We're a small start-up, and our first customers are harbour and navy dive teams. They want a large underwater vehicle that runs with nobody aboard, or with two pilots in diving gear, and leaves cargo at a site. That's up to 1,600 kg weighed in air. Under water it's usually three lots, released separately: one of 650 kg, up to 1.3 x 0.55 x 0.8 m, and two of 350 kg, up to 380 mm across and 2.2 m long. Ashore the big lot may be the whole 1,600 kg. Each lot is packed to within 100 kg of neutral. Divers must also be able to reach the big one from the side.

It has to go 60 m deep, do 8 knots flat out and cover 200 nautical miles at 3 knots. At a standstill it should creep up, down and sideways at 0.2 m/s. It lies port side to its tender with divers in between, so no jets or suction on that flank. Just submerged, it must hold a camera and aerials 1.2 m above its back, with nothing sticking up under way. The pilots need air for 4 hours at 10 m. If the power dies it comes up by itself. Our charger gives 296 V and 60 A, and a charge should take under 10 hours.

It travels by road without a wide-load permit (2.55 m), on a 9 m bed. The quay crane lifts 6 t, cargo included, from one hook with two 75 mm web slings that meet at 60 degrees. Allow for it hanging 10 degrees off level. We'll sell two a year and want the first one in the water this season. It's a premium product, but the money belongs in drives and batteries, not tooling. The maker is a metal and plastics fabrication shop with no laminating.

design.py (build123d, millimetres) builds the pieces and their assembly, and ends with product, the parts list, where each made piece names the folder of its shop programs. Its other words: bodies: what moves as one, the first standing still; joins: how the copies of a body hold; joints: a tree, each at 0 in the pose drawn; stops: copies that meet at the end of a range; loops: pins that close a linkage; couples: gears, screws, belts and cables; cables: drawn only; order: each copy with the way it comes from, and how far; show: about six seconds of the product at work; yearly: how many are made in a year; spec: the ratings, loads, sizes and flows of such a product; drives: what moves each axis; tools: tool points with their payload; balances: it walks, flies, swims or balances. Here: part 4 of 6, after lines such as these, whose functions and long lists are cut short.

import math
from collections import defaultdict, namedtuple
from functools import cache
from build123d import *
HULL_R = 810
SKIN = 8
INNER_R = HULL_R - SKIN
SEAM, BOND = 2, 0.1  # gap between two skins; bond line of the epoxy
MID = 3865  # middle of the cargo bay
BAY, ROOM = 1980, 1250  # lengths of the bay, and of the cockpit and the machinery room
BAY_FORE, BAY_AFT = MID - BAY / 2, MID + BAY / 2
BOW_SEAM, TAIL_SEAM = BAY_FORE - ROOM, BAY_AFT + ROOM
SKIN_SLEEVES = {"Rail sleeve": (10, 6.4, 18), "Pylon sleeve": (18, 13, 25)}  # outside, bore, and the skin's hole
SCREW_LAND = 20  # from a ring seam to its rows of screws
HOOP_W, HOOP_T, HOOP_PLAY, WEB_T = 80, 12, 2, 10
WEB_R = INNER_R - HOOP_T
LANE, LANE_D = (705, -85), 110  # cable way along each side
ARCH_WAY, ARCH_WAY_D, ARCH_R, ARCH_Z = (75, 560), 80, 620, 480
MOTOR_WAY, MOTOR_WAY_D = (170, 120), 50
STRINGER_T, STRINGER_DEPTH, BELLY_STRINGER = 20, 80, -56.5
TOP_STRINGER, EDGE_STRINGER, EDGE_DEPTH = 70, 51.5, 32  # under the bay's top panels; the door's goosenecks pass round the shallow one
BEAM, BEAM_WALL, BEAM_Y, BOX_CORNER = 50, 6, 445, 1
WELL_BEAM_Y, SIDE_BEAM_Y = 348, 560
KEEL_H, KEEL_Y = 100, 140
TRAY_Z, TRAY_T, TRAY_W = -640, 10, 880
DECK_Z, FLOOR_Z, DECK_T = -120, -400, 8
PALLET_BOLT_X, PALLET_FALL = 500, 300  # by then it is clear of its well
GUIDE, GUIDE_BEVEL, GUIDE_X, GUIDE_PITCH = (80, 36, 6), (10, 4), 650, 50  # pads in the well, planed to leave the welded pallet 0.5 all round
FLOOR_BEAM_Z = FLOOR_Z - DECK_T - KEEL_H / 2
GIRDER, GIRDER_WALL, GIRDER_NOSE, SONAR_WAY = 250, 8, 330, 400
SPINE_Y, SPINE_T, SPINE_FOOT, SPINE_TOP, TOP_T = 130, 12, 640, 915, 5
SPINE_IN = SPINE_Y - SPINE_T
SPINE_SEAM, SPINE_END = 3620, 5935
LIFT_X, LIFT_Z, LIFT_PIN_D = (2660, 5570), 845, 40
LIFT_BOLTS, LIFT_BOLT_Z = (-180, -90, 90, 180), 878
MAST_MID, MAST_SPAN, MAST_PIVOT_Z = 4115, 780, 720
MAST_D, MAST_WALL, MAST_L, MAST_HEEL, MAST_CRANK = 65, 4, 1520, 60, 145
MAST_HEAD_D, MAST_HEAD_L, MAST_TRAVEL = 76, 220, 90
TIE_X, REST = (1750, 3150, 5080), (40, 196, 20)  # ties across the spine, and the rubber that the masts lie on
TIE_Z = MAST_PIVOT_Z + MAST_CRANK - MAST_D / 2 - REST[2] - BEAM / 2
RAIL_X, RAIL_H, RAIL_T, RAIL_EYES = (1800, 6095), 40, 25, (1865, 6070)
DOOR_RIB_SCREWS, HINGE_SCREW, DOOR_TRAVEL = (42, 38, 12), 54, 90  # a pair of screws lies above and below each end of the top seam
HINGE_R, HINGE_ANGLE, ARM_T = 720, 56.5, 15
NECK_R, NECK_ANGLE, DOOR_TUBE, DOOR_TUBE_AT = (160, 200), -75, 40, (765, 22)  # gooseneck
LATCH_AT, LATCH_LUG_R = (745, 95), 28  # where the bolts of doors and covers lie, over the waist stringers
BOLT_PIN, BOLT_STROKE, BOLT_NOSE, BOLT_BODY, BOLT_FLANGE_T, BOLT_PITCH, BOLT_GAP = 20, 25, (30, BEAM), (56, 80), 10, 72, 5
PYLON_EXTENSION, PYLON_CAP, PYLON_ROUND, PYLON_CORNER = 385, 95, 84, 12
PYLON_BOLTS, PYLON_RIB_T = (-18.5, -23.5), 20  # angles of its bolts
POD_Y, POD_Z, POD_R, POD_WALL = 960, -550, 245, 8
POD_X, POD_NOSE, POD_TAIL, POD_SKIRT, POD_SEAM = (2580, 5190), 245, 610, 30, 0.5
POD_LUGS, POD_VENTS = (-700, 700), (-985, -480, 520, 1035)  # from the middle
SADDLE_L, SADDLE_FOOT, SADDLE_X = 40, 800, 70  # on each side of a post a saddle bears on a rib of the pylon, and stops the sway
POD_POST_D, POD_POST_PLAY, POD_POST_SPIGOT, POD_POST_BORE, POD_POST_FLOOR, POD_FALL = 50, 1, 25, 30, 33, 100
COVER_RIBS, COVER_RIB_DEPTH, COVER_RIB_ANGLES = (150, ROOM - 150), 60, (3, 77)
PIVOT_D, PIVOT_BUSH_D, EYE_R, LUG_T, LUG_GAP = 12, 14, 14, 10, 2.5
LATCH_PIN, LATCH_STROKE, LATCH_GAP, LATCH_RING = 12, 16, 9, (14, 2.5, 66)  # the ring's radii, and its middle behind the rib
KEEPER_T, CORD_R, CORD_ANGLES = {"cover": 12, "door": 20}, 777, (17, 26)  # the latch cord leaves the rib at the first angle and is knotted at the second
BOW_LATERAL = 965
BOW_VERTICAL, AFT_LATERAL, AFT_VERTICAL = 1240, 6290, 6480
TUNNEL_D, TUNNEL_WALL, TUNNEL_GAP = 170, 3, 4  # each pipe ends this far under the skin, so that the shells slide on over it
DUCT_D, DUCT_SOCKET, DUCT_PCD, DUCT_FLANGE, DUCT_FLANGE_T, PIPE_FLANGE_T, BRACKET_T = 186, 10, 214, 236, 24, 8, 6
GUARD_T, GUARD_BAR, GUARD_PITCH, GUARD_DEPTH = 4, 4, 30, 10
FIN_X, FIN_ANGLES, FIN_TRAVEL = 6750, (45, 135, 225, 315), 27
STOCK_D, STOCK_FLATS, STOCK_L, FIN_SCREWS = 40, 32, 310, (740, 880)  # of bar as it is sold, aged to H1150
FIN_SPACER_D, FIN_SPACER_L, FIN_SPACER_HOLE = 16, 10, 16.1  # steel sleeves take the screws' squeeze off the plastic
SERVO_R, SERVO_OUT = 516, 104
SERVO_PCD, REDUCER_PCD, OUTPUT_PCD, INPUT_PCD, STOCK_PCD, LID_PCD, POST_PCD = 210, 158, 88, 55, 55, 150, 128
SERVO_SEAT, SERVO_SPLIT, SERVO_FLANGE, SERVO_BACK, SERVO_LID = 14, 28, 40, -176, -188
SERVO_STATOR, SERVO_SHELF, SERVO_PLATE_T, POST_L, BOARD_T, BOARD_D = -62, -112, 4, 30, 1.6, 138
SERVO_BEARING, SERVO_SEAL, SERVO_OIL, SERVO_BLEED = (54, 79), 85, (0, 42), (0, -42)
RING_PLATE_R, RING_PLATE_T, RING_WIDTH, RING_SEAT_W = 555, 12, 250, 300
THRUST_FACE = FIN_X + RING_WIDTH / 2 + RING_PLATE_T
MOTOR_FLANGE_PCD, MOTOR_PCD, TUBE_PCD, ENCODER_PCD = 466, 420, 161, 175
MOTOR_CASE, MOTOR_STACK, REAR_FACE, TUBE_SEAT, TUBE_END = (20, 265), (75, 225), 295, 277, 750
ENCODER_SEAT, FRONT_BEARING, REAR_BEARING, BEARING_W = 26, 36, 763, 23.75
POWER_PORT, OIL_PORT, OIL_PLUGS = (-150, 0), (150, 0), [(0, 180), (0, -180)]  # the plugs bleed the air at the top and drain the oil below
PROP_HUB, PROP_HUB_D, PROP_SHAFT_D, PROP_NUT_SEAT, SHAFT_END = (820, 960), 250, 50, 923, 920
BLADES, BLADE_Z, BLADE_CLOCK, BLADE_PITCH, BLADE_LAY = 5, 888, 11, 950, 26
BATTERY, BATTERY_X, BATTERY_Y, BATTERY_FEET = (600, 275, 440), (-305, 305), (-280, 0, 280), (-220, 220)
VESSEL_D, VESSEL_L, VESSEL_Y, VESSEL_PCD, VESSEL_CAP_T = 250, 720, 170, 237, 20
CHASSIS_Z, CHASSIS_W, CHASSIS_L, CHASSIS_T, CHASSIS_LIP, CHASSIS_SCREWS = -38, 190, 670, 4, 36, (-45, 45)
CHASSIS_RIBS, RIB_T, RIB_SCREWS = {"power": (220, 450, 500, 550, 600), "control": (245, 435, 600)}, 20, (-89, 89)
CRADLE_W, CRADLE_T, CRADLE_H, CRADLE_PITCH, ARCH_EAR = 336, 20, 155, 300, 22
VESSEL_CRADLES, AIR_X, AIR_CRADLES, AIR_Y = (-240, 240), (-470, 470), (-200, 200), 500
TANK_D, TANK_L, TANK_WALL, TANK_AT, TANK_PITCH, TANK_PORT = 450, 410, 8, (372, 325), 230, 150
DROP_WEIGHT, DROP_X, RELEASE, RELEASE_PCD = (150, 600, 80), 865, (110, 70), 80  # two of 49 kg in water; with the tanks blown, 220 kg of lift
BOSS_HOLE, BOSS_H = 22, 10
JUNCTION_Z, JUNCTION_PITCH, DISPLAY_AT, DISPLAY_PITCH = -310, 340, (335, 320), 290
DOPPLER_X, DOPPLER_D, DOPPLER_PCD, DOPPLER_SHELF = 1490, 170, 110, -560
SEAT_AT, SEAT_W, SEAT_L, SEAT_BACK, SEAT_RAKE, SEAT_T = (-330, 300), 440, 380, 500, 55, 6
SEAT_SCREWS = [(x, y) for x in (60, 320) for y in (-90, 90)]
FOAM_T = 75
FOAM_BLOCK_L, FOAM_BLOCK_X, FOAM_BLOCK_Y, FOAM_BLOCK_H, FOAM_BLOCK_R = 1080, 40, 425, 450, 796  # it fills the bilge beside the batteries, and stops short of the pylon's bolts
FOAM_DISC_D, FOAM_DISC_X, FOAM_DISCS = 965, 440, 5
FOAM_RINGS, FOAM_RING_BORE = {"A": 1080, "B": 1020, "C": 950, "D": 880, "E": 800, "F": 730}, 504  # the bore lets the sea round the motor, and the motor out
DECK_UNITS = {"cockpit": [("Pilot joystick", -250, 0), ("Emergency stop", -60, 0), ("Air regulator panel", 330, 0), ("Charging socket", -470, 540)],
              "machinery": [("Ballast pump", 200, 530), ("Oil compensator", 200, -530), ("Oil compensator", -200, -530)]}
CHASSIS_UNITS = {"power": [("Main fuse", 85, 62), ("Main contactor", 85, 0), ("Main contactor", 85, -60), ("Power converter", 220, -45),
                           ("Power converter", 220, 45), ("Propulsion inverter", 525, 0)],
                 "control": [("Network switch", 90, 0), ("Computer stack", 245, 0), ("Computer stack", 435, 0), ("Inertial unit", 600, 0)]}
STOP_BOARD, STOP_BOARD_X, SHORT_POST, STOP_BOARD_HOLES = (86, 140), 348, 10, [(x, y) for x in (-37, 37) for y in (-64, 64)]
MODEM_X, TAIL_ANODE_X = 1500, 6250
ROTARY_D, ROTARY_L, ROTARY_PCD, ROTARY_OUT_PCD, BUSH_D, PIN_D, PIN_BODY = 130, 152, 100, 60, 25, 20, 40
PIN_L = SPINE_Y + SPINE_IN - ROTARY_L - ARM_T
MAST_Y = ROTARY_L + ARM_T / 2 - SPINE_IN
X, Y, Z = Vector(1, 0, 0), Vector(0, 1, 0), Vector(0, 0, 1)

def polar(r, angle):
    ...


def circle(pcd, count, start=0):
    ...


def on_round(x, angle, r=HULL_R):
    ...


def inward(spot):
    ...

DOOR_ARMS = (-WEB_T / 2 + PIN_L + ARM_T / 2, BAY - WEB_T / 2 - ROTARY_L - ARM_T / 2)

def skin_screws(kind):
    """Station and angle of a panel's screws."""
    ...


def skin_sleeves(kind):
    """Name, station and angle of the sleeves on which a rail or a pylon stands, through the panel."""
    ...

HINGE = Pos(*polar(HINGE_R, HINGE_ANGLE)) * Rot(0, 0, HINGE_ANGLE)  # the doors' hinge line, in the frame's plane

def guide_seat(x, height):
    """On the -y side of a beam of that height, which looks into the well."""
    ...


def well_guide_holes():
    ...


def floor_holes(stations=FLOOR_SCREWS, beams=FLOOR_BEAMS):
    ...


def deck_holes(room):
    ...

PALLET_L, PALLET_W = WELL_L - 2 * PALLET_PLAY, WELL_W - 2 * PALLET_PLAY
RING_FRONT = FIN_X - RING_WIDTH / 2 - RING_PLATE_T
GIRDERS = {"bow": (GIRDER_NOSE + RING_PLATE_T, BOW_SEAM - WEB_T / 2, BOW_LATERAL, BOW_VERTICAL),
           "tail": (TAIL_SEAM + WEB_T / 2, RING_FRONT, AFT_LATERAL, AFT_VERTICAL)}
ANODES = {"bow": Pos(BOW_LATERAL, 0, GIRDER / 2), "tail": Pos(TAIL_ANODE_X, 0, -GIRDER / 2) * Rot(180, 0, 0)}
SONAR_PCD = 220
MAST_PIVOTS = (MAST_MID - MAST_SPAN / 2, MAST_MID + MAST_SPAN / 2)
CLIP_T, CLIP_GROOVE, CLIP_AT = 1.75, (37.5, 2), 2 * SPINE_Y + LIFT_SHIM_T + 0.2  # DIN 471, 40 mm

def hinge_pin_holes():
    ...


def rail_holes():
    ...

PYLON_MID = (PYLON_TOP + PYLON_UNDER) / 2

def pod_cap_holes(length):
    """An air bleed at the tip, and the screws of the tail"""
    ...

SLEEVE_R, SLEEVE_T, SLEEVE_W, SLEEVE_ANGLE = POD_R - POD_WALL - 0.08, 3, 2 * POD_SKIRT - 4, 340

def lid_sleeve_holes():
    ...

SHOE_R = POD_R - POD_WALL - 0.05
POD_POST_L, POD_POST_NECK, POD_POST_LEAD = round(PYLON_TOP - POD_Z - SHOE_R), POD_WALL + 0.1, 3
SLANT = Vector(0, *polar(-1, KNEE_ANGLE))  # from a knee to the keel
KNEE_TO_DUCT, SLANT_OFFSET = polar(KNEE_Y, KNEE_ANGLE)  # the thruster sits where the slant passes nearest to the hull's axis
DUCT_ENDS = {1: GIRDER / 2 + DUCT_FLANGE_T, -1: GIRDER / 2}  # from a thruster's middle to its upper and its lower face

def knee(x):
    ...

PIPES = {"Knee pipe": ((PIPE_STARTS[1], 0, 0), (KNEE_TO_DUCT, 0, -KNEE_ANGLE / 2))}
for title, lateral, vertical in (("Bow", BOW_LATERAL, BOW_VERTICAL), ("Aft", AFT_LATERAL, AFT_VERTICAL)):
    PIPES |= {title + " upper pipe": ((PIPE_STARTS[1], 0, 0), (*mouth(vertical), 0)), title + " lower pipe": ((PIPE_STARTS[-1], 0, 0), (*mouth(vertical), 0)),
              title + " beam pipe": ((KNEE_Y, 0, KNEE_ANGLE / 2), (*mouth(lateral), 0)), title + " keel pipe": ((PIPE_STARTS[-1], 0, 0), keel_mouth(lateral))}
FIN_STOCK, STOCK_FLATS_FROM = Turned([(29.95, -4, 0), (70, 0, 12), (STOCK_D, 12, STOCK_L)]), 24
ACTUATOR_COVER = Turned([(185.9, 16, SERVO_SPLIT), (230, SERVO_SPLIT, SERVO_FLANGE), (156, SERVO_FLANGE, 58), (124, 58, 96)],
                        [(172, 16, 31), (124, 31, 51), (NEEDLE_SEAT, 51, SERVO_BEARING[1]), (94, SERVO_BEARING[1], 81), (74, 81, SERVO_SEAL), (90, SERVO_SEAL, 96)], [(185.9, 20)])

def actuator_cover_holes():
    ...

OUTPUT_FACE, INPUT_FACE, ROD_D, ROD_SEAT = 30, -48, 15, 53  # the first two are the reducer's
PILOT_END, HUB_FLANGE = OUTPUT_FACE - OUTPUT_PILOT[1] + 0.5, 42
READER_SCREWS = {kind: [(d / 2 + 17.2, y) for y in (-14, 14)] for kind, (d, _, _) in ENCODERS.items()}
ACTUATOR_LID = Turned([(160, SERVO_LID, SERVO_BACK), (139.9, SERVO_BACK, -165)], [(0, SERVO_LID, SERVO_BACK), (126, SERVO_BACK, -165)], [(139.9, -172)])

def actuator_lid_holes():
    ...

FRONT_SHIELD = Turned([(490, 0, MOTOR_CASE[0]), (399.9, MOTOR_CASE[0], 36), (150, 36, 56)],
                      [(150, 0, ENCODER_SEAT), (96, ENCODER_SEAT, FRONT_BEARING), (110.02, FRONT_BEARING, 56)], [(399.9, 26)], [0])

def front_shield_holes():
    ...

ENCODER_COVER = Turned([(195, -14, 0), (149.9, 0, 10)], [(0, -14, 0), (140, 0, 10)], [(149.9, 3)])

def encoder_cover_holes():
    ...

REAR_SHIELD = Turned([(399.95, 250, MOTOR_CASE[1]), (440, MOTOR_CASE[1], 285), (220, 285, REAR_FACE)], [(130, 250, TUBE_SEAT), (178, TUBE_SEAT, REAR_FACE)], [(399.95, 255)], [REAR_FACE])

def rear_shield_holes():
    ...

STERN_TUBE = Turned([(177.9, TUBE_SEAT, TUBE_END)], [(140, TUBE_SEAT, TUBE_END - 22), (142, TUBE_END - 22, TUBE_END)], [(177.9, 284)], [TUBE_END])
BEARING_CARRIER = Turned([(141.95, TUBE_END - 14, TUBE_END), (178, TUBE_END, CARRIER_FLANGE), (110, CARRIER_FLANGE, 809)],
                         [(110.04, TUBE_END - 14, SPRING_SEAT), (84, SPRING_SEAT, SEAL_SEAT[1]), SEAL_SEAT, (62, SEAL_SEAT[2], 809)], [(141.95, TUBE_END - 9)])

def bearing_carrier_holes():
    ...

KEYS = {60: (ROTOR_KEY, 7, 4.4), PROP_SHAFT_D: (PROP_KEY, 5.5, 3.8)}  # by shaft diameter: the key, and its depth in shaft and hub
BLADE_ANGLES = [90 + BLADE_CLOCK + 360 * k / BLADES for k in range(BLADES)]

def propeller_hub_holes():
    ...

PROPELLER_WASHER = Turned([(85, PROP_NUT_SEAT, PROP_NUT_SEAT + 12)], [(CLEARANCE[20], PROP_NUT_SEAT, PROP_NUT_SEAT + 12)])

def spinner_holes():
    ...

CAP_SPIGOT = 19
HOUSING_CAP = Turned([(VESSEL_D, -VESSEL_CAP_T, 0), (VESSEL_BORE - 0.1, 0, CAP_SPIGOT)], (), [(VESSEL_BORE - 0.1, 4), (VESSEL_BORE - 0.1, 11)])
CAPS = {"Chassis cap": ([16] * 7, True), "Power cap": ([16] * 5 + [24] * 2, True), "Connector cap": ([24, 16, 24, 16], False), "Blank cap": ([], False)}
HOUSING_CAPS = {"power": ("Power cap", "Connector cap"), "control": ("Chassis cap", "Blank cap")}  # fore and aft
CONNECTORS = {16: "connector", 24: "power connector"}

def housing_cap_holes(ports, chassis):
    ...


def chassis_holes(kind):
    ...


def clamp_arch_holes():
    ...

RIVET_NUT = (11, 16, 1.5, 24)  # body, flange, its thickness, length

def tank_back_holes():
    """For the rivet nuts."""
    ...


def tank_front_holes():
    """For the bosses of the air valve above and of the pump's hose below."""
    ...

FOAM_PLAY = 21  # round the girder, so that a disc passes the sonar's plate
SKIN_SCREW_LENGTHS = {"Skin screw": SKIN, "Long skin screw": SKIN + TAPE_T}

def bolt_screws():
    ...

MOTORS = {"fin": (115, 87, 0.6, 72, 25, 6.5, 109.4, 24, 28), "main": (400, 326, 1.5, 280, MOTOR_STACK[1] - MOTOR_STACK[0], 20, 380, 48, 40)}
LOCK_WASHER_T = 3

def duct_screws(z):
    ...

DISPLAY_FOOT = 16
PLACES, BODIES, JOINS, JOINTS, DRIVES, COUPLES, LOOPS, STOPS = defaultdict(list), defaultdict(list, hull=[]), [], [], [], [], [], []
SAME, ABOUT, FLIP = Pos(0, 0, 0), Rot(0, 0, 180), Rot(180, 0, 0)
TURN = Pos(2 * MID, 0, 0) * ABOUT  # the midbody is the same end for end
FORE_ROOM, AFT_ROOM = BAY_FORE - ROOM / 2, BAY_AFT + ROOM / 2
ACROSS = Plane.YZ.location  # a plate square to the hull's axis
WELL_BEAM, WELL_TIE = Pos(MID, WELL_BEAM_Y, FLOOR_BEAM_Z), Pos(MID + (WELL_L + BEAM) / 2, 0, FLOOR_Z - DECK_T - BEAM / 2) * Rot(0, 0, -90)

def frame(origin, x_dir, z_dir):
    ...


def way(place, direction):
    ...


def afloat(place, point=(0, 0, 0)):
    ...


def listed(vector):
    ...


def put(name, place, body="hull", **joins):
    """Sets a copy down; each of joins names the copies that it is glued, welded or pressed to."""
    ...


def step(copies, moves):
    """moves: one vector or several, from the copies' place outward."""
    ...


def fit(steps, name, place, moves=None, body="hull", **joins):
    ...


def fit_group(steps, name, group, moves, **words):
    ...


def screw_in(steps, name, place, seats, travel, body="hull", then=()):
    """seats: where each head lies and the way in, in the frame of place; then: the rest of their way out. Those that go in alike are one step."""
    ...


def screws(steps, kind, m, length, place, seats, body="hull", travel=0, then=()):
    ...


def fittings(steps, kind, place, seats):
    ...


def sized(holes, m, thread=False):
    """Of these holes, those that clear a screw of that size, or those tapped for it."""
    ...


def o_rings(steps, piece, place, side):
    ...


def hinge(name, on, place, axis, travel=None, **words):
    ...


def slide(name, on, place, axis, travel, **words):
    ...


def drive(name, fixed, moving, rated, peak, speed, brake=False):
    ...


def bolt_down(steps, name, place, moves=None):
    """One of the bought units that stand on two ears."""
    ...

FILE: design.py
def weld_frame(steps):
    """Bay by bay from the bow aft; then the spine from above, and the two girders."""
    found, members = {}, []
    for x, name in ((BOW_SEAM, "Bow bulkhead half"), (BAY_FORE, "Bay frame half"), (BAY_AFT, "Bay frame half"), (TAIL_SEAM, "Stern bulkhead half")):
        webs = {1: fit(steps, name, Pos(x, 0, 0) * ACROSS, X * 100 if members else None)}
        webs[-1] = fit(steps, name, Pos(x, 0, 0) * ABOUT * ACROSS, X * 100, weld=webs[1])
        place = Pos(x, 0, 0) * (ABOUT if x > MID else SAME)
        found["hoop", x] = fit(steps, "Bay hoop" if name.startswith("Bay") else "End hoop", place, X * 150, weld=webs.values())
        JOINS.extend([member, webs[side], "weld"] for member, side in members)
        found[x], members = webs, []

        def member(name, place, side, **joins):
            copy = fit(steps, name, place, X * 100, weld=[webs[side], *joins.get("weld", ())])
            members.append((copy, side))
            return copy

        if x == BAY_FORE:
            for side, lean in ((1, 0), (-1, 180)):
                for a in (0, BELLY_STRINGER, EDGE_STRINGER, TOP_STRINGER):
                    found["stringer", MID, side, a] = member("Edge stringer" if a == EDGE_STRINGER else "Bay stringer", Pos(MID, 0, 0) * Rot(lean + side * a, 0, 0), side)
                member("Floor beam", Pos(MID, side * SIDE_BEAM_Y, FLOOR_BEAM_Z), side)
                found["well", side] = member("Well beam", WELL_BEAM if side > 0 else TURN * WELL_BEAM, side)
            for end in (SAME, TURN):
                fit(steps, "Well tie", end * WELL_TIE, Z * 100, weld=[found["well", 1], found["well", -1]])
        elif x != TAIL_SEAM:
            room, end, keels = x + ROOM / 2, SAME if x == BOW_SEAM else ABOUT, []
            for side in (1, -1):
                found["stringer", room, side, 0] = member("Room stringer", Pos(room, 0, 0) * Rot(90 - 90 * side, 0, 0) * (SAME if x == BOW_SEAM else Rot(0, 180, 0)), side)
                found["beam", room, side] = member("Deck beam", Pos(room, side * BEAM_Y, DECK_Z - DECK_T - BEAM / 2), side)
                keels.append(member("Keel beam", Pos(room, side * KEEL_Y, TRAY_Z - TRAY_T - KEEL_H / 2), side))
            member("Battery tray", Pos(room, 0, TRAY_Z) * end, 1, weld=keels)
    for side in (1, -1):
        place = Pos(0, side * (SPINE_Y - SPINE_T / 2), 0) * Plane.XZ.location
        found["fore", side] = fit(steps, "Fore spine plate", place, Z * 300, weld=[found[x][side] for x in (BOW_SEAM, BAY_FORE)])
        found["aft", side] = fit(steps, "Aft spine plate", place, Z * 300, weld=[found["fore", side], *[found[x][side] for x in (BAY_AFT, TAIL_SEAM)]])
    for x in TIE_X:
        part = "fore" if x < SPINE_SEAM else "aft"
        found["tie", x] = fit(steps, "Spine tie", Pos(x, 0, TIE_Z) * Rot(0, 0, 90), Z * 200, weld=[found[part, side] for side in (1, -1)])
    weld_lugs(steps, found)
    found["bow"] = fit(steps, "Bow girder", SAME, -X * 100, weld=found[BOW_SEAM].values())
    for side in (1, -1):
        fit(steps, "Bow brace", TURN * brace_frame(side, -1), -X * 100, weld=[found["bow"], found[BOW_SEAM][-side]])
    weld_thruster_mount(steps, "Bow", found["bow"])
    fit(steps, "Sonar plate", SONAR_SEAT * Pos(0, 0, -RING_PLATE_T), -X * 100, weld=found["bow"])
    fit(steps, "Doppler shelf", Pos(DOPPLER_X, 0, DOPPLER_SHELF), -X * 100, weld=found[BOW_SEAM].values())
    girder = fit(steps, "Tail girder", SAME, X * 100, weld=found[TAIL_SEAM].values())
    braces = [fit(steps, "Tunnel brace" if side > up else "Tail brace", brace_frame(side, up), X * 100, weld=[girder, found[TAIL_SEAM][side]]) for side in (1, -1) for up in (1, -1)]
    weld_thruster_mount(steps, "Aft", girder)
    ring = fit(steps, "Fin ring plate", Pos(RING_FRONT, 0, 0) * ACROSS, X * 100, weld=[girder, *braces])
    seats = [fit(steps, "Actuator seat", servo_frame(a) * Pos(0, 0, SERVO_SEAT), X * 100, weld=ring) for a in FIN_ANGLES]
    found["thrust"] = fit(steps, "Thrust bulkhead", MOTOR * Pos(0, 0, -RING_PLATE_T), X * 100, weld=seats)
    return found


MASTS = {"camera mast": SAME, "antenna mast": Pos(2 * MAST_MID, 0, 0) * ABOUT}
DOORS = {"starboard door": SAME, "port door": TURN}
HANDS = {"right": Pos(BOW_SEAM, 0, 0), "left": Pos(BAY_FORE, 0, 0) * ABOUT}
COVERS = {"starboard cockpit cover": (SAME, "right"), "port cockpit cover": (SAME, "left"), "port machinery cover": (TURN, "right"), "starboard machinery cover": (TURN, "left")}


def cover_frame(cover):
    end, hand = COVERS[cover]
    return end * HANDS[hand]


def cover_ribs(cover):
    """Each rib's station and the way from it to the room's end; first the one by the hand hole, which also takes the strut."""
    return list(zip(COVER_RIBS, (-1, 1)))[::1 if COVERS[cover][1] == "right" else -1]


def door_bolts(door):
    """The joint's name and the frame of the two bolts that shoot into a door's arms."""
    reach = ARM_T / 2 + BOLT_GAP + BOLT_NOSE[1]
    return {f"{door} bolt {k}": DOORS[door] * frame((BAY_FORE + x - out * reach, *LATCH_AT), Z, X * out) for k, (x, out) in enumerate(zip(DOOR_ARMS, (-1, 1)), 1)}


def weld_lugs(steps, found):
    """What the covers and the doors hang on and latch into."""
    for cover in COVERS:
        place, room = cover_frame(cover), FORE_ROOM if "cockpit" in cover else AFT_ROOM
        side, ribs = round(way(place, Y).Y), cover_ribs(cover)
        stringer, spine = found["stringer", room, side, 0], found["fore" if room < MID else "aft", side]
        found["foot", cover] = fit(steps, "Strut foot", place * Pos(ribs[0][0], 0, 0) * ACROSS, Z * 100, weld=stringer)
        for x, out in ribs:
            fit(steps, "Cover keeper", place * Pos(x + out * (ARM_T / 2 + LATCH_GAP + KEEPER_T["cover"] / 2), 0, 0) * ACROSS, Z * 100, weld=stringer)
            for u in (-1, 1):
                fit(steps, "Cover lug", place * Pos(x + u * (ARM_T / 2 + LUG_GAP + LUG_T / 2), 0, 0) * ACROSS, Y * side * 100, weld=spine)
    for door, end in DOORS.items():
        side = round(way(end, Y).Y)
        for bolt in door_bolts(door).values():
            x = (bolt * Pos(0, 0, KEEPER_T["door"] / 2)).position.X
            fit(steps, "Door keeper", Pos(x, 0, 0) * (SAME if side > 0 else ABOUT) * ACROSS, Z * 100, weld=found["stringer", MID, side, 0])


def brace_frame(side, up):
    return frame((GIRDERS["tail"][0], side * (GIRDER + WEB_T) / 2, 0), X, -Y * up)


def fit_grommets(steps):
    ways = {"Lane grommet": (LANE, (BOW_SEAM, BAY_FORE, BAY_AFT, TAIL_SEAM)), "Arch grommet": (ARCH_WAY, (BAY_FORE, BAY_AFT)), "Motor grommet": (MOTOR_WAY, (TAIL_SEAM,))}
    for name, ((y, z), stations) in ways.items():
        steps.append(step([put(name, Pos(x, side * y, z) * ACROSS) for x in stations for side in (1, -1)], -X * 30))


SONAR_SEAT, MOTOR = frame((GIRDER_NOSE, 0, 0), Y, -X), frame((THRUST_FACE, 0, 0), Y, X)


def servo_frame(angle):
    origin, out = on_round(FIN_X, angle, SERVO_R)
    return frame(origin, X, out)


def fit_lift_points(steps):
    for x in LIFT_X:
        for side in (1, -1):
            place = frame((x, side * SPINE_IN, LIFT_Z), X * side, -Y * side)
            fit(steps, "Lift cheek", place, Z * 150)
            screws(steps, "Cap", 10, 25, place, [((dx, LIFT_BOLT_Z - LIFT_Z, -SPINE_T), Z) for dx in LIFT_BOLTS])
        place = frame((x, -SPINE_Y, LIFT_Z), X, Y)
        fit(steps, "Lift roller", place * Pos(0, 0, SPINE_Y), Z * 150)
        fit(steps, "Lift pin", place, -Y * 300)
        fit(steps, "Lift shim", place * Pos(0, 0, 2 * SPINE_Y), Y * 30)
        fit(steps, "Circlip", place * Pos(0, 0, CLIP_AT + 0.1) * Rot(0, 0, 90), Z * 60)


def fit_motor(steps, kind, place, moves, **joins):
    title = kind.capitalize()
    stator = put(title + " motor stator", place, **joins)
    steps.append(step([stator, put(title + " motor windings", place)], moves))
    return stator

def fit_main_drive(steps):
    aft, body = X * 100, "propeller"
    unit, case, rotor, hub, tube, carrier, cover = [], [], [], [], [], [], []
    shield = fit(unit, "Front shield", MOTOR)
    o_rings(unit, FRONT_SHIELD, MOTOR, 1)
    housing = fit(case, "Motor housing", MOTOR)
    stator = fit_motor(case, "main", MOTOR * Pos(0, 0, MOTOR_STACK[0]), aft * 3, glue=housing)
    fit_group(unit, "motor case", case, aft)
    screws(unit, "Countersunk", 10, 40, MOTOR, [h for h in front_shield_holes() if h.sink])

    shaft = fit(rotor, "Propeller shaft", MOTOR, body=body)
    key_seat = lambda d: MOTOR * frame((d / 2 - KEYS[d][1], 0, KEYS[d][0][3]), Z, X)
    fit(rotor, "Rotor key", key_seat(60), Y * 30, body)
    rotor_hub = fit(hub, "Rotor hub", MOTOR, body=body)
    magnets = fit(hub, "Main motor rotor", MOTOR * Pos(0, 0, MOTOR_STACK[0]), -aft * 2, body, glue=rotor_hub)
    fit_group(rotor, "rotor hub", hub, -aft * 2.5)
    for place, moves in ((MOTOR * Pos(0, 0, FRONT_BEARING), -aft), (MOTOR * Pos(0, 0, REAR_BEARING) * FLIP, aft * 2.5)):
        rotor.append(step([put("Taper bearing cup", place), put("Taper bearing cone", place, body, press=shaft)], moves))
    fit_group(unit, "main rotor", rotor, aft * 3)

    fit(tube, "Stern tube", MOTOR)
    o_rings(tube, STERN_TUBE, MOTOR, -1)
    fit(tube, "Rear shield", MOTOR, -aft)
    screws(tube, "Cap", 8, 45, MOTOR, sized(rear_shield_holes(), 8))
    o_rings(tube, REAR_SHIELD, MOTOR, -1)
    fit_group(unit, "stern tube", tube, aft * 7)
    screws(unit, "Cap", 10, 40, MOTOR, sized(rear_shield_holes(), 10))
    seat = fit(carrier, "Bearing carrier", MOTOR)
    o_rings(carrier, BEARING_CARRIER, MOTOR, -1)
    carrier.append(step([put("Shaft seal seat", MOTOR, press=seat), put("Shaft seal head", MOTOR, body, press=shaft)], -aft))  # the oil stands 0.3 bar over the sea across its faces
    fit(unit, "Wave spring", MOTOR * Pos(0, 0, REAR_BEARING), aft * 2)
    fit_group(unit, "bearing carrier", carrier, aft * 2)
    screws(unit, "Cap", 8, 45, MOTOR, bearing_carrier_holes())

    place = MOTOR * Pos(0, 0, ENCODER_SEAT) * FLIP
    unit.append(step([put("Shaft encoder ring", place, body, glue=shaft), put("Shaft encoder reader", place)], -aft / 2))
    screws(unit, "Cap", 3, 12, place, [((*p, 7), -Z) for p in READER_SCREWS["shaft"]])
    fit(cover, "Encoder cover", MOTOR)
    o_rings(cover, ENCODER_COVER, MOTOR, 1)
    fittings(cover, "connector", MOTOR, sized(encoder_cover_holes(), 16, True))
    fit_group(unit, "encoder cover", cover, -aft / 2)
    screws(unit, "Cap", 6, 25, MOTOR, sized(encoder_cover_holes(), 6))
    fittings(unit, "power connector", MOTOR, [((*POWER_PORT, 0), Z)])
    fittings(unit, "oil fitting", MOTOR, [((*OIL_PORT, 0), Z)])
    fittings(unit, "oil plug", MOTOR, [((*p, 0), Z) for p in OIL_PLUGS])
    fit_group(steps, "main drive", unit, aft)
    screws(steps, "Cap", 10, 30, MOTOR, [((*p, MOTOR_CASE[0]), -Z) for p in circle(MOTOR_FLANGE_PCD, 8, 22.5)])
    hinge(body, "hull", MOTOR, Z)
    drive(body, stator, magnets, 600, 900, 2400)
    return key_seat(PROP_SHAFT_D)


def fit_propeller(steps, key_seat):
    body, wheel = "propeller", []
    fit(steps, "Propeller key", key_seat, Y * 30, body)
    hub = fit(wheel, "Propeller hub", MOTOR, body=body)
    for a in BLADE_ANGLES:
        arm = MOTOR * Rot(0, 0, a) * Pos(0, 0, BLADE_Z)
        fit(wheel, "Propeller blade", arm * Rot(BLADE_LAY, 0, 0), way(arm, X * 100), body, glue=hub)
    screws(wheel, "Countersunk", 12, 70, MOTOR, sized(propeller_hub_holes(), 12), body)
    fit_group(steps, "propeller", wheel, X * 150)
    fit(steps, "Propeller washer", MOTOR, X * 60, body)
    place = MOTOR * Pos(0, 0, PROPELLER_WASHER.outside[0][2])
    fit(steps, "Lock washer", place, X * 60, body)
    screws(steps, "Cap", 20, 45, place, [((0, 0, LOCK_WASHER_T), -Z)], body)  # 80 N m
    place = MOTOR * Pos(0, 0, PROP_HUB[1])
    fit(steps, "Spinner", place, X * 30, body)
    screws(steps, "Countersunk", 6, 40, place, spinner_holes(), body)


FINS = dict(zip(("upper starboard fin", "upper port fin", "lower port fin", "lower starboard fin"), FIN_ANGLES))


def fit_fin_actuator(steps, fin):
    place, rotor = servo_frame(FINS[fin]), fin + " rotor"
    out = way(place, Z * 100)
    unit, gear, sleeve, output, cover, shelf, lid = [], [], [], [], [], [], []
    housing = fit(unit, "Actuator housing", place)
    stack = place * Pos(0, 0, SERVO_STATOR - MOTORS["fin"][4])
    stator = fit_motor(unit, "fin", stack, -out * 1.5, glue=housing)

    reducer = [put("Reducer housing", place), put("Reducer output", place, fin), put("Reducer input", place, rotor)]
    gear.append(step(reducer, None))
    carrier = fit(sleeve, "Rotor sleeve", place, body=rotor)
    magnets = fit(sleeve, "Fin motor rotor", stack, -out / 2, rotor, glue=carrier)
    fit_group(gear, fin + " sleeve", sleeve, -out / 2)
    screws(gear, "Cap", 4, 12, place, [((*p, INPUT_FACE - 8), Z) for p in circle(INPUT_PCD, 6)], rotor)
    hub = fit(output, "Output hub", place, body=fin)
    rod = fit(output, "Sensing rod", place, -out / 2, fin, glue=hub)
    fit_group(gear, fin + " hub", output, out * 2)
    screws(gear, "Cap", 6, 20, place, [((*p, HUB_FLANGE), -Z) for p in circle(OUTPUT_PCD, 12)], fin)
    fit_group(unit, fin + " gearing", gear, out * 2)
    screws(unit, "Cap", 6, 25, place, [((*p, SERVO_SEAT), -Z) for p in circle(REDUCER_PCD, 12)])

    seat = fit(cover, "Actuator cover", place)
    cover.append(step([put("Needle bearing outer ring", place, press=seat), put("Needle bearing inner ring", place, fin, press=hub)], -out))
    fit(cover, "Fin stock seal", place * Pos(0, 0, SERVO_SEAL + 10) * FLIP, out / 2, press=seat)  # its lip faces the oil, which stands over the sea's pressure
    o_rings(cover, ACTUATOR_COVER, place, -1)
    fit_group(unit, fin + " cover", cover, out)
    screws(unit, "Cap", 6, 25, place, sized(actuator_cover_holes(), 6))

    back = place * Pos(0, 0, SERVO_SHELF) * FLIP  # the electronics stand on the housing's shelf
    fit(shelf, "Rod bush", back, -out / 5, press=fit(shelf, "Sensor plate", back))
    fit_group(unit, fin + " shelf", shelf, -out)
    back *= Pos(0, 0, SERVO_PLATE_T)
    unit.append(step([put("Fin encoder ring", back * Pos(0, 0, 1), fin, glue=rod), put("Fin encoder reader", back)], -out))
    screws(unit, "Cap", 3, 10, back, [((*p, 7), -Z) for p in READER_SCREWS["fin"]])
    screw_in(unit, "Long post", back, [((*p, 0), -Z) for p in circle(POST_PCD, 4, 45)], 80)
    fit(unit, "Fin driver board", back * Pos(0, 0, POST_L), -out / 2)
    screws(unit, "Cap", 3, 6, back, [((*p, POST_L + BOARD_T), -Z) for p in circle(POST_PCD, 4, 45)])
    fit(lid, "Actuator lid", place)
    o_rings(lid, ACTUATOR_LID, place, 1)
    fittings(lid, "connector", place, sized(actuator_lid_holes(), 16, True))
    for kind, port in zip(("oil fitting", "oil plug"), sized(actuator_lid_holes(), 10, True)):
        fittings(lid, kind, place, [port])
    fit_group(unit, fin + " lid", lid, -out / 2)
    screws(unit, "Cap", 5, 20, place, sized(actuator_lid_holes(), 5))
    fit_group(steps, fin + " actuator", unit, out * 3.2)
    screws(steps, "Cap", 8, 40, place, sized(actuator_cover_holes(), 8))

    hinge(fin, "hull", place, Z, [-FIN_TRAVEL, FIN_TRAVEL])
    hinge(rotor, "hull", place, Z)
    COUPLES.append({"follows": rotor, "drive": fin, "ratio": -100, "between": [reducer[2], reducer[1]], "unit": True})
    drive(fin, stator, magnets, 265, 560, 30)


def fit_fin(steps, fin):
    stock = servo_frame(FINS[fin]) * Pos(0, 0, SERVO_OUT)
    out, blade = way(stock, Z), []
    fit(steps, "Fin stock", stock, out * 80, fin)
    screws(steps, "Cap", 8, 25, stock, [((*p, FIN_STOCK.outside[1][2]), -Z) for p in circle(STOCK_PCD, 6)], fin)
    place = frame((FIN_X, 0, 0), X, X.cross(out))
    half = fit(blade, "Screwed fin half", place, body=fin)
    for r in FIN_SCREWS:
        fit(blade, "Fin spacer", place * Pos(0, r, STOCK_FLATS / 2), way(place, Z * 30), fin, glue=half)
    fit(blade, "Plain fin half", place * Rot(0, 180, 0), way(place, -Z * 50), fin, glue=half)
    fit_group(steps, fin, blade, out * 350)
    screws(steps, "Cap", 8, 20, place, [((0, r, STOCK_FLATS / 2 + FIN_SPACER_L), -Z) for r in FIN_SCREWS], fin)


# The middle of each thruster, with z toward its upper face
TUNNELS = {"Bow lateral": frame(knee(BOW_LATERAL) + SLANT * KNEE_TO_DUCT, -X, -SLANT), "Bow vertical": Pos(BOW_VERTICAL, 0, 0),
           "Aft lateral": frame(knee(AFT_LATERAL) + SLANT * KNEE_TO_DUCT, -X, -SLANT), "Aft vertical": Pos(AFT_VERTICAL, 0, 0) * Rot(0, 0, 90)}


def weld_thruster_mount(steps, end, girder):
    duct, mount = TUNNELS[end + " lateral"], []
    fore, aft = [Pos(duct.position.X + side * (DUCT_FLANGE + BRACKET_T) / 2, 0, 0) * ACROSS for side in (-1, 1)]
    bracket = fit(mount, "Thruster bracket", fore, weld=girder)
    seats = [fit(mount, "Thruster seat", duct * face * Pos(0, 0, GIRDER / 2), X * 30, weld=bracket) for face in (SAME, FLIP)]
    fit(mount, "Thruster bracket", aft, X * 30, weld=[*seats, girder])
    fit_group(steps, end.lower() + " thruster mount", mount, Y * 500)


def fit_doppler_log(steps):
    place = Pos(DOPPLER_X, 0, DOPPLER_SHELF)
    fit(steps, "Doppler log", place, [-Z * 40, -X * 400])
    screws(steps, "Cap", 8, 25, place, [((*p, WEB_T), -Z) for p in circle(DOPPLER_PCD, 4, 45)])


def fit_pipe(steps, name, place, up, away, beam_pipe=None):
    """away: the side that it comes from. Its flange's screws also hold the thruster, if it sits on the upper face."""
    weldment, out, (reach, *angles) = [], way(place, Z), PIPES[name][1]
    pipe = fit(weldment, name, place)
    fit(weldment, "Pipe flange", place * Pos(0, 0, DUCT_ENDS[up]), out * -30, weld=pipe)
    shortest = reach - TUNNEL_D / 2 * math.hypot(*[math.tan(math.radians(a)) for a in angles])
    fit(weldment, "Tunnel guard", place * Pos(0, 0, round(shortest) - GUARD_DEPTH), out * 200, weld=pipe)
    if beam_pipe:
        fit(weldment, beam_pipe, frame(X * place.position.X, X, Y), Y * 100, weld=pipe)
    fit_group(steps, pipe.lower(), weldment, [out * 2 * DUCT_SOCKET, away * 800])
    face = DUCT_ENDS[up] + PIPE_FLANGE_T
    for side in (-1, 1):
        seats = [(at, along) for at, along in duct_screws(face) if side * Vector(at).X > 0]
        screws(steps, "Cap", 8, round(face + GIRDER_WALL - GIRDER / 2), place, seats, then=[X * side * 40, away * 800])


def fit_thrusters(steps):
    for tunnel, place in TUNNELS.items():
        name = tunnel.lower() + " thruster"
        duct, rotor = put("Thruster duct", place), put("Thruster rotor", place, name)
        steps.append(step([duct, rotor], way(place, Z * 1000)))
        hinge(name, "hull", place, Z)
        drive(name, duct, rotor, 5.5, 9, 12000)
    for end in ("Bow", "Aft"):
        lateral, vertical = (TUNNELS[f"{end} {kind}"].position for kind in ("lateral", "vertical"))
        fit_pipe(steps, end + " upper pipe", frame(vertical, X, Z), 1, Z)
        fit_pipe(steps, end + " lower pipe", frame(vertical, X, -Z), -1, -Z)
        fit_pipe(steps, "Knee pipe", frame(lateral, X, -SLANT), 1, -SLANT, end + " beam pipe")
        fit_pipe(steps, end + " keel pipe", frame(lateral, X, SLANT), -1, -Z)


def junction_frame(end):
    return end * frame((BOW_SEAM - WEB_T / 2, 0, JUNCTION_Z), -Y, -X)


def tank_frame(end, side):
    return end * frame((BOW_SEAM - WEB_T / 2 - RIVET_NUT[2], side * TANK_AT[0], TANK_AT[1]), -Y, -X)


def fit_ends(steps, found):
    """What hangs on the two end bulkheads and on the girders."""
    for place in ANODES.values():
        bolt_down(steps, "Anode", place)
    under = found["thrust"]
    for k, size in enumerate(FOAM_RINGS):
        under = fit(steps, "Foam ring " + size, MOTOR * Pos(0, 0, k * FOAM_T), X * 900, glue=under)
    for end, title in ((SAME, "bow"), (TURN, "stern")):
        place = junction_frame(end)
        fit(steps, "Junction box", place, [way(place, Z * 60), -Y * 1100])
        screws(steps, "Cap", 8, 20, place, [((side * JUNCTION_PITCH / 2, 0, 10), -Z) for side in (-1, 1)])
        for side in (1, -1):
            place, tank = tank_frame(end, side), []
            shell, inserts = fit(tank, "Tank shell", place), tank_back_holes()
            back, front = [fit(tank, name, place, way(place, Z * z), weld=shell) for name, z in (("Tank back", -30), ("Tank front", 30))]  # hot-gas and extrusion welds
            tank.append(step([put("Rivet nut", place * Pos(h.at), crimp=back) for h in inserts], way(place, -Z * 30)))
            for kind, port in zip(("valve", "hose fitting"), tank_front_holes()):
                fit(tank, "Tank boss", place * Pos(port.at), way(place, Z * 30), weld=front)
                fittings(tank, kind, place, [(port.at + Z * BOSS_H, -Z)])
            fit_group(steps, f"{title} tank {side}", tank, [way(place, Z * 40), way(end, Vector(0, side * 500, 500))])
            screws(steps, "Cap", 8, 25, place, [(h.at - Z * (WEB_T + RIVET_NUT[2]), Z) for h in inserts], travel=100, then=[way(end, Y * side * 800)])
    bolt_down(steps, "Acoustic modem", Pos(MODEM_X, 0, GIRDER / 2))
    for k in reversed(range(FOAM_DISCS)):
        x = FOAM_DISC_X + k * FOAM_T
        fit(steps, "Foam disc", Pos(x, 0, -FOAM_PLAY) * ACROSS, [Z * FOAM_PLAY, -X * x], glue=found["bow"])
    fit(steps, "Sonar", SONAR_SEAT, -X * 60)
    screws(steps, "Cap", 8, 25, SONAR_SEAT, [((*p, 14), -Z) for p in circle(SONAR_PCD, 4, 45)])


def battery_frames(room):
    return [Pos(room + x, y, TRAY_Z) for x in BATTERY_X for y in BATTERY_Y]


def fit_batteries(steps, found):
    for room in (FORE_ROOM, AFT_ROOM):
        for place in battery_frames(room):
            fit(steps, "Battery", place, [Z * 700, X * (room - place.position.X), -Y * 1400])
            screws(steps, "Cap", 12, 30, place, [((x, 0, -TRAY_T), Z) for x in BATTERY_FEET])
    for side in (1, -1):
        for room in (FORE_ROOM, AFT_ROOM):
            place = Pos(room + math.copysign(FOAM_BLOCK_X, room - MID), 0, 0) * (SAME if side > 0 else ABOUT)
            fit(steps, "Foam block", place, Y * side * 500, glue=found["beam", room, side])


def cradle_frames(x, y, z, offsets):
    return [Pos(x + dx, y, z + CRADLE_H) * ACROSS for dx in offsets]


def fit_deck(steps, name, place, holes, cradles=(), rise=280):
    weldment = []
    plate = fit(weldment, name, place)
    for cradle in cradles:
        fit(weldment, "Cradle", cradle, Z * 30, weld=plate)
    if cradles:
        fit_group(steps, name.lower(), weldment, [Z * rise, -Y * 1600])
    else:
        steps.append(step([plate], [Z * rise, -Y * 1600]))
    screws(steps, "Countersunk", 6, 16, place, sized(holes, 6))


def clamp_down(steps, vessel, cradles):
    for place in cradles:
        rise, out = 320, Y * math.copysign(900, place.position.Y)
        fit(steps, "Clamp arch", place, [Z * rise, out], clamp=vessel)
        screws(steps, "Cap", 10, 45, place, [(h.at + Y * ARCH_EAR, -Y) for h in clamp_arch_holes()], travel=rise, then=[out])


HOUSINGS = {"power": -VESSEL_Y, "control": VESSEL_Y}
FAR_CAP = Pos(0, 0, VESSEL_L) * Rot(0, 180, 0)


def housing_frame(kind):
    return frame((AFT_ROOM - VESSEL_L / 2, HOUSINGS[kind], DECK_Z + CRADLE_H), Y, X)


def chassis_frame(kind):
    return housing_frame(kind) * frame((0, CHASSIS_Z, CAP_SPIGOT), Z, Y)


def fit_cap(steps, name, place):
    fit(steps, name, place)
    o_rings(steps, HOUSING_CAP, place, 1)
    for m, connector in CONNECTORS.items():
        fittings(steps, connector, place, sized(housing_cap_holes(*CAPS[name]), m, True))


def fit_housing(steps, kind):
    place, tray, vessel, rack, cap = housing_frame(kind), chassis_frame(kind), [], [], []
    tube = fit(vessel, "Housing tube", place)
    fit_cap(rack, HOUSING_CAPS[kind][0], place)
    fit(rack, kind.capitalize() + " chassis", tray, X * 30)
    screws(rack, "Cap", 6, 12, tray, [(h.at + X * CHASSIS_T, -X) for h in sized(chassis_holes(kind), 6)])
    rack.append(step([put("Chassis rib", place * Pos(0, 0, CAP_SPIGOT + x)) for x in CHASSIS_RIBS[kind]], -Z * 80))
    screws(rack, "Cap", 5, 12, tray, sized(chassis_holes(kind), 5))
    for name, x, y in CHASSIS_UNITS[kind]:
        bolt_down(rack, name, tray * Pos(x, y))
    if kind == "power":
        board = tray * Pos(STOP_BOARD_X, 0, SHORT_POST)
        screw_in(rack, "Short post", board, [((*p, -SHORT_POST), -Z) for p in STOP_BOARD_HOLES], 20)
        fit(rack, "Stop board", board, Z * 60)
        screws(rack, "Cap", 3, 6, board, [((*p, BOARD_T), -Z) for p in STOP_BOARD_HOLES])
    fit_group(vessel, kind + " rack", rack, -X * (VESSEL_L + 20))
    fit_cap(cap, HOUSING_CAPS[kind][1], place * FAR_CAP)
    fit_group(vessel, kind + " cap", cap, X * 40)
    for end in (SAME, FAR_CAP):
        screws(vessel, "Cap", 6, 30, place * end, housing_cap_holes(*CAPS["Blank cap"]))
    fit_group(steps, kind + " housing", vessel, [Z * 320, -Y * 1400])
    return tube


def display_frame(side):
    return frame((BOW_SEAM + WEB_T / 2, side * DISPLAY_AT[0], DISPLAY_AT[1]), Y, X)


def air_frame(x, side):
    return frame((MID + x, side * AIR_Y, FLOOR_Z + CRADLE_H), Y, X * -math.copysign(1, x))


def fit_rooms(steps):
    deck = Pos(FORE_ROOM, 0, DECK_Z)
    fit_deck(steps, "Cockpit deck", deck, deck_holes("cockpit"))
    for name, x, y in DECK_UNITS["cockpit"]:
        bolt_down(steps, name, deck * Pos(x, y), [Z * 300, -Y * 1500])
    for side in (1, -1):
        fit(steps, "Display", display_frame(side), X * 40)
        screws(steps, "Cap", 8, 25, display_frame(side), [((y * DISPLAY_PITCH / 2, 0, DISPLAY_FOOT), -Z) for y in (-1, 1)], travel=100, then=[Y * side * 800])
        place = deck * Pos(SEAT_AT[0], side * SEAT_AT[1])
        fit(steps, "Seat", place, [Z * 140, Y * side * 800])
        screws(steps, "Cap", 6, 16, place, [((*p, SEAT_T), -Z) for p in SEAT_SCREWS])

    deck = Pos(AFT_ROOM, 0, DECK_Z)
    cradles = {kind: cradle_frames(AFT_ROOM, y, DECK_Z, VESSEL_CRADLES) for kind, y in HOUSINGS.items()}
    fit_deck(steps, "Machinery deck", deck, deck_holes("machinery"), [place for pair in cradles.values() for place in pair])
    for kind in reversed(HOUSINGS):
        clamp_down(steps, fit_housing(steps, kind), cradles[kind])
    for name, x, y in DECK_UNITS["machinery"]:
        bolt_down(steps, name, deck * Pos(x, y))


def fit_bolt(steps, name, place, moves):
    case, pin = put("Electric bolt case", place), put("Electric bolt pin", place, name)
    steps.append(step([case, pin], [way(place, -Z * (BOLT_NOSE[1] + BOLT_STROKE + 3)), moves]))
    screws(steps, "Cap", 6, 20, place, bolt_screws())
    slide(name, "hull", place, -Z, [0, BOLT_STROKE])
    drive(name, case, pin, 600, 1200, 12, True)
    return pin


PALLET = Pos(MID, 0, FLOOR_Z)
PALLET_BOLTS = {f"{title} pallet bolt {k}": frame((MID + x, side * (WELL_BEAM_Y + BEAM / 2), FLOOR_BEAM_Z), X, -Y * side)
                for side, title in ((1, "starboard"), (-1, "port")) for k, x in enumerate((-PALLET_BOLT_X, PALLET_BOLT_X), 1)}


def fit_bay(steps):
    """The loaded pallet is jacked up through the belly and hangs on four bolts; they are drawn only under water, where it weighs little."""
    body, weldment = "pallet", []
    for end in (SAME, TURN):
        for beam, x, height in ((WELL_BEAM, -GUIDE_X, KEEL_H), (WELL_BEAM, GUIDE_X, KEEL_H), (WELL_TIE, 0, BEAM)):
            place = end * beam * guide_seat(x, height).location
            fit(steps, "Well guide", place, [way(place, Z * 20), -Z * 500])
            screws(steps, "Countersunk", 5, 16, place, well_guide_holes(), then=[-Z * 500])
    plate = fit(weldment, "Pallet plate", PALLET, body=body)
    beams = [fit(weldment, "Pallet beam", end * Pos(MID, (PALLET_W - BEAM) / 2, FLOOR_BEAM_Z), -Z * 100, body, weld=plate) for end in (SAME, TURN)]
    for x in [side * u for u in (PALLET_BOLT_X, (PALLET_L - BEAM) / 2) for side in (-1, 1)]:
        fit(weldment, "Pallet tie", PALLET * Pos(x, 0, -DECK_T - BEAM / 2) * Rot(0, 0, 90), -Z * 150, body, weld=[plate, *beams])
    fit_group(steps, body, weldment, -Z * 500)
    pins = [fit_bolt(steps, name, place, Z * 300) for name, place in PALLET_BOLTS.items()]
    slide(body, "hull", PALLET, -Z, [0, PALLET_FALL], after=dict.fromkeys(PALLET_BOLTS, BOLT_STROKE), holds_by=[pins[0], beams[0]], comes_out=True)

    cradles = {(x, side): cradle_frames(MID + x, side * AIR_Y, FLOOR_Z, AIR_CRADLES) for x in AIR_X for side in (1, -1)}
    fit_deck(steps, "Cargo floor", PALLET, floor_holes(), [place for pair in cradles.values() for place in pair], 580)
    for (x, side), pair in cradles.items():
        clamp_down(steps, fit(steps, "Air cylinder", air_frame(x, side), [Z * 560, Y * side * 600]), pair)
    for x in (-DROP_X, DROP_X):
        place = PALLET * Pos(x, 0, -DECK_T)
        release = fit(steps, "Weight release", place, -Z * 500)
        screws(steps, "Countersunk", 6, 16, place, [((*p, DECK_T), -Z) for p in circle(RELEASE_PCD, 4, 45)])
        fit(steps, "Drop weight", place * Pos(0, 0, -RELEASE[1]), -Z * 500, magnet=release)


def fit_hinge(steps, name, motor, pin, wall, arm, moves, travel, turn=0, **words):
    """motor and pin: the frames of the hinge's two ends, z toward each other; arm: the steps that build what it carries, which goes in turned so far open."""
    case, output = put("Rotary actuator case", motor), put("Rotary actuator output", motor, name)
    steps.append(step([case, output], moves[0]))
    room = 100 if wall == WEB_T else 40  # to clear a hoop, or to stay inside the top stringer
    screws(steps, "Cap", 8, 25, motor, [((*p, -wall), Z) for p in circle(ROTARY_PCD, 4, 45)], travel=room, then=[Z * 500])
    fit_group(steps, name, arm, [way(motor, Z * 5), *moves[1]], **({"turn": {"at": afloat(motor), "axis": listed(way(motor, -Z)), "angle": turn}} if turn else {}))
    screws(steps, "Cap", 8, 25, motor, [((*p, ROTARY_L + ARM_T), -Z) for p in circle(ROTARY_OUT_PCD, 4, 45)], name)
    fit(steps, "Hinge pin", pin, [way(pin, -Z * (PIN_L + room - 30)), Z * 500])
    screws(steps, "Cap", 8, 25, pin, hinge_pin_holes(), travel=room, then=[Z * 500])
    hinge(name, "hull", motor, -Z, [0, travel], **words)
    drive(name, case, output, 200, 400, 9, True)


def mast_motor(mast):
    return MASTS[mast] * frame((MAST_PIVOTS[0], -SPINE_IN, MAST_PIVOT_Z), X, Y)


def door_motor(door):
    return DOORS[door] * Pos(BAY_AFT - WEB_T / 2, 0, 0) * ACROSS * HINGE * FLIP


def fit_masts(steps, found):
    for x in TIE_X[1:]:
        fit(steps, "Mast rest", Pos(x, 0, TIE_Z + BEAM / 2), Z * 120, glue=found["tie", x])
    for mast, end in MASTS.items():
        pole, pin = [], end * frame((MAST_PIVOTS[0], SPINE_Y, MAST_PIVOT_Z), X, -Y)
        crank = fit(pole, "Mast crank", pin * Pos(0, 0, PIN_L + ARM_T / 2), body=mast)
        heel = end * frame((MAST_PIVOTS[0] - MAST_HEEL, MAST_Y, MAST_PIVOT_Z + MAST_CRANK), Y, X)
        tube = fit(pole, "Mast tube", heel, Z * 30, mast, weld=crank)
        fit(pole, "Mast plug", heel, way(heel, -Z * 40), mast, press=tube)
        fit(pole, "Hinge bush", pin * Pos(0, 0, PIN_L), way(pin, -Z * 30), mast, press=crank)
        fit(pole, mast.split()[0].capitalize() + " head", heel * Pos(0, 0, MAST_L) * ABOUT, way(heel, Z * 80), mast, glue=tube)
        fit_hinge(steps, mast, mast_motor(mast), pin, SPINE_T, pole, [-Z * 200, [Z * 300]], MAST_TRAVEL)


def fit_doors(steps):
    for door, end in DOORS.items():
        bay, ribs = end * Pos(BAY_FORE, 0, 0), []
        pin, bolts = bay * Pos(-WEB_T / 2, 0, 0) * ACROSS * HINGE, door_bolts(door)
        arm = fit(ribs, "Door arm", bay * Pos(DOOR_ARMS[0], 0, 0) * ACROSS, body=door)
        tube = fit(ribs, "Door tube", bay * frame((DOOR_ARMS[0] + ARM_T / 2, *polar(*DOOR_TUBE_AT)), Y, X), way(end, X * 30), door, weld=arm)
        fit(ribs, "Door arm", bay * Pos(DOOR_ARMS[1], 0, 0) * ACROSS, way(end, X * 30), door, weld=tube)
        fit(ribs, "Hinge bush", pin * Pos(0, 0, PIN_L), way(pin, -Z * 30), door, press=arm)
        moves = [[way(end, -X * 100), -Z * 300, way(end, Y * 700)], [way(end, on_round(0, HINGE_ANGLE - 100)[1] * 160), way(end, Y * 500)]]
        fit_hinge(steps, door, door_motor(door), pin, WEB_T, ribs, moves, DOOR_TRAVEL, DOOR_TRAVEL, after=dict.fromkeys(bolts, BOLT_STROKE))
        for name, place in bolts.items():
            fit_bolt(steps, name, place, way(end, Y * 300))


def screw_skin(steps, kind, place, spots, body="hull"):
    for name, length in SKIN_SCREW_LENGTHS.items():  # the long ones pass the tape on an end hoop
        seats = [inward(on_round(x, a, HULL_R - length)) for x, a in spots if ((kind, x) == ("lower", SCREW_LAND)) == (length > SKIN)]
        screw_in(steps, name, place, seats, 30, body)


def fit_panel(steps, name, kind, place, moves):
    fit(steps, name, place, moves)
    screw_skin(steps, kind, place, skin_screws(kind))
    for sleeve in SKIN_SLEEVES:
        screw_in(steps, sleeve, place, [inward(on_round(*spot, INNER_R - 0.03)) for name, *spot in skin_sleeves(kind) if name == sleeve], 20)


def fit_lower_skins(steps, found):
    for end, x in ((SAME, BOW_SEAM), (TURN, TAIL_SEAM)):
        fit(steps, "Hoop tape", end * Pos(BOW_SEAM, 0, 0), way(end, -X * 100), glue=found["hoop", x])
        fit_panel(steps, "Lower shell", "lower", end * Pos(BOW_SEAM, 0, 0), way(end, -X * 3100))
        fit_panel(steps, "Bay side panel", "bay side", end * Pos(BAY_FORE, 0, 0), way(end, on_round(0, -25)[1] * 100))
    for side in (1, -1):
        place = frame((0, side * HULL_R, 0), X, Y * side)
        fit(steps, "Side rail", place, Y * side * 30)
        screws(steps, "Countersunk", 6, 45, place, sized(rail_holes(), 6))
        steps.append(step([put("Eye bolt", place * Pos(x, 0, RAIL_T)) for x in RAIL_EYES], Y * side * 30))


PODS = {"starboard pod": SAME, "port pod": TURN}
POD_BOLT_Y = POD_Y - POD_POST_D / 2 - BOLT_NOSE[1] - 2


def pod_bolts(pod):
    return {f"{pod} bolt {k}": PODS[pod] * frame((MID + x, POD_BOLT_Y, PYLON_MID), X, Y) for k, x in enumerate(POD_LUGS, 1)}


def weld_pylon(place, beam, top, feet, ribs, keepers=()):
    """One of a pylon's three lengths, about its middle; feet and ribs: their stations. Gives the steps, and the last rib."""
    steps, inboard = [], way(place, -Y * 200)
    tube = fit(steps, beam, place * Pos(0, POD_Y, PYLON_MID))
    webs = [fit(steps, name, place * Pos(x, 0, 0) * ACROSS, inboard, weld=tube) for name, stations in (("Pylon foot", feet), ("Pylon rib", ribs)) for x in stations]
    for k, seat in enumerate(keepers):
        fit(steps, "Pod keeper", seat, Z * 100, weld=webs[len(feet) + 2 * k:][:2])
    fit(steps, top, place, Z * 30, weld=webs)
    return steps, webs[-1]

def fit_pylons(steps):
    for (pod, end), caps in zip(PODS.items(), (("aft", "fore"), ("fore", "aft"))):
        out, middle, foot = way(end, Y * 100), end * Pos(MID, 0, 0), BAY / 2 - SCREW_LAND
        pylon, _ = weld_pylon(middle, "Pylon beam", "Pylon top", (-foot, foot), [x + u for x in POD_LUGS for u in (-SADDLE_X, SADDLE_X)], pod_bolts(pod).values())
        for name, place in pod_bolts(pod).items():
            fit_bolt(pylon, name, place, -Z * 200)
        fit_group(steps, pod + " pylon", pylon, out)
        for side, cap in zip((1, -1), caps):
            place, half = middle * Pos(side * (BAY + PYLON_EXTENSION) / 2, 0, 0), (PYLON_EXTENSION - SEAM) / 2
            pylon, rib = weld_pylon(place, "Pylon end", "Pylon end top", [side * (SCREW_LAND - PYLON_EXTENSION / 2)], [side * (half - PYLON_RIB_T / 2)])
            fit(pylon, f"{pod.split()[0].capitalize()} {cap} pylon cap", place * Pos(side * half, 0, 0), way(end, X * side * 30), glue=rib)
            fit_group(steps, f"{pod} {cap} pylon", pylon, out)
            for u in (-1, 1):  # from inside, clear of the hoop
                seats = [on_round(side * BAY / 2 + u * SCREW_LAND, a, WEB_R - 0.06) for a in PYLON_BOLTS]
                screws(steps, "Cap", 12, 40, middle, seats, travel=85, then=[Z * 400, way(end, X * u * 100), Z * 800])


def fit_pods(steps):
    """A pod is loaded through its tail and jacked up into the pylon; its bolts are drawn only under water."""
    for (body, end), side in zip(PODS.items(), (1, -1)):
        place, pod, posts = Pos(0, side * POD_Y, POD_Z), [], []
        tube = fit(pod, "Pod tube", place, body=body)
        for x in POD_LUGS:
            lug = end * Pos(MID + x, POD_Y, POD_Z)
            fit(pod, "Pod lug", lug, way(end, X * math.copysign(800, x)), body, glue=tube)
            posts.append(fit(pod, "Pod post", lug * Pos(0, 0, SHOE_R), Z * 30, body))
            screws(pod, "Cap", 16, 55, lug, [((0, 0, SHOE_R + POD_POST_FLOOR), -Z)], body, POD_POST_L + 30)
            for u in (-SADDLE_X, SADDLE_X):
                fit(pod, "Pod saddle", lug * Pos(u, 0, 0) * ACROSS, Z * 150, body, glue=tube)
        fit(pod, "Pod bulkhead", place * Pos(POD_X[0] + POD_SKIRT + FOAM_T / 2, 0, 0) * ACROSS, -X * 150, body, glue=tube)
        nose, tail = place * Pos(POD_X[0], 0, 0) * ABOUT, place * Pos(POD_X[1], 0, 0) * (SAME if side > 0 else FLIP)
        sleeve = fit(pod, "Pod sleeve", nose * Pos(-SLEEVE_W / 2, 0, 0), -X * 60, body, glue=tube)
        fit(pod, "Pod nose", nose * Pos(POD_SEAM, 0, 0), -X * 60, body, glue=sleeve)
        sleeve = fit(pod, "Lid sleeve", tail, X * 60, body, glue=tube)
        for h in lid_sleeve_holes():
            fit(pod, "Insert", tail * Plane(h.at, z_dir=-h.along).location, way(tail, h.along * -20), body, press=sleeve)
        fit(pod, "Pod tail", tail * Pos(POD_SEAM, 0, 0), X * 60, body)
        screws(pod, "Countersunk", 6, 16, tail * Pos(POD_SEAM, 0, 0), sized(pod_cap_holes(POD_TAIL), 6), body)
        pins = [pin for bolt in pod_bolts(body) for pin in BODIES[bolt]]
        fit_group(steps, body, pod, [-Z * POD_FALL, Y * side * 500], aside=dict.fromkeys(pins, listed(-Y * side * BOLT_STROKE)))
        slide(body, "hull", place * Pos(MID, 0, 0), -Z, [0, POD_FALL], after=dict.fromkeys(pod_bolts(body), BOLT_STROKE), holds_by=[pins[0], posts[0]], comes_out=True)
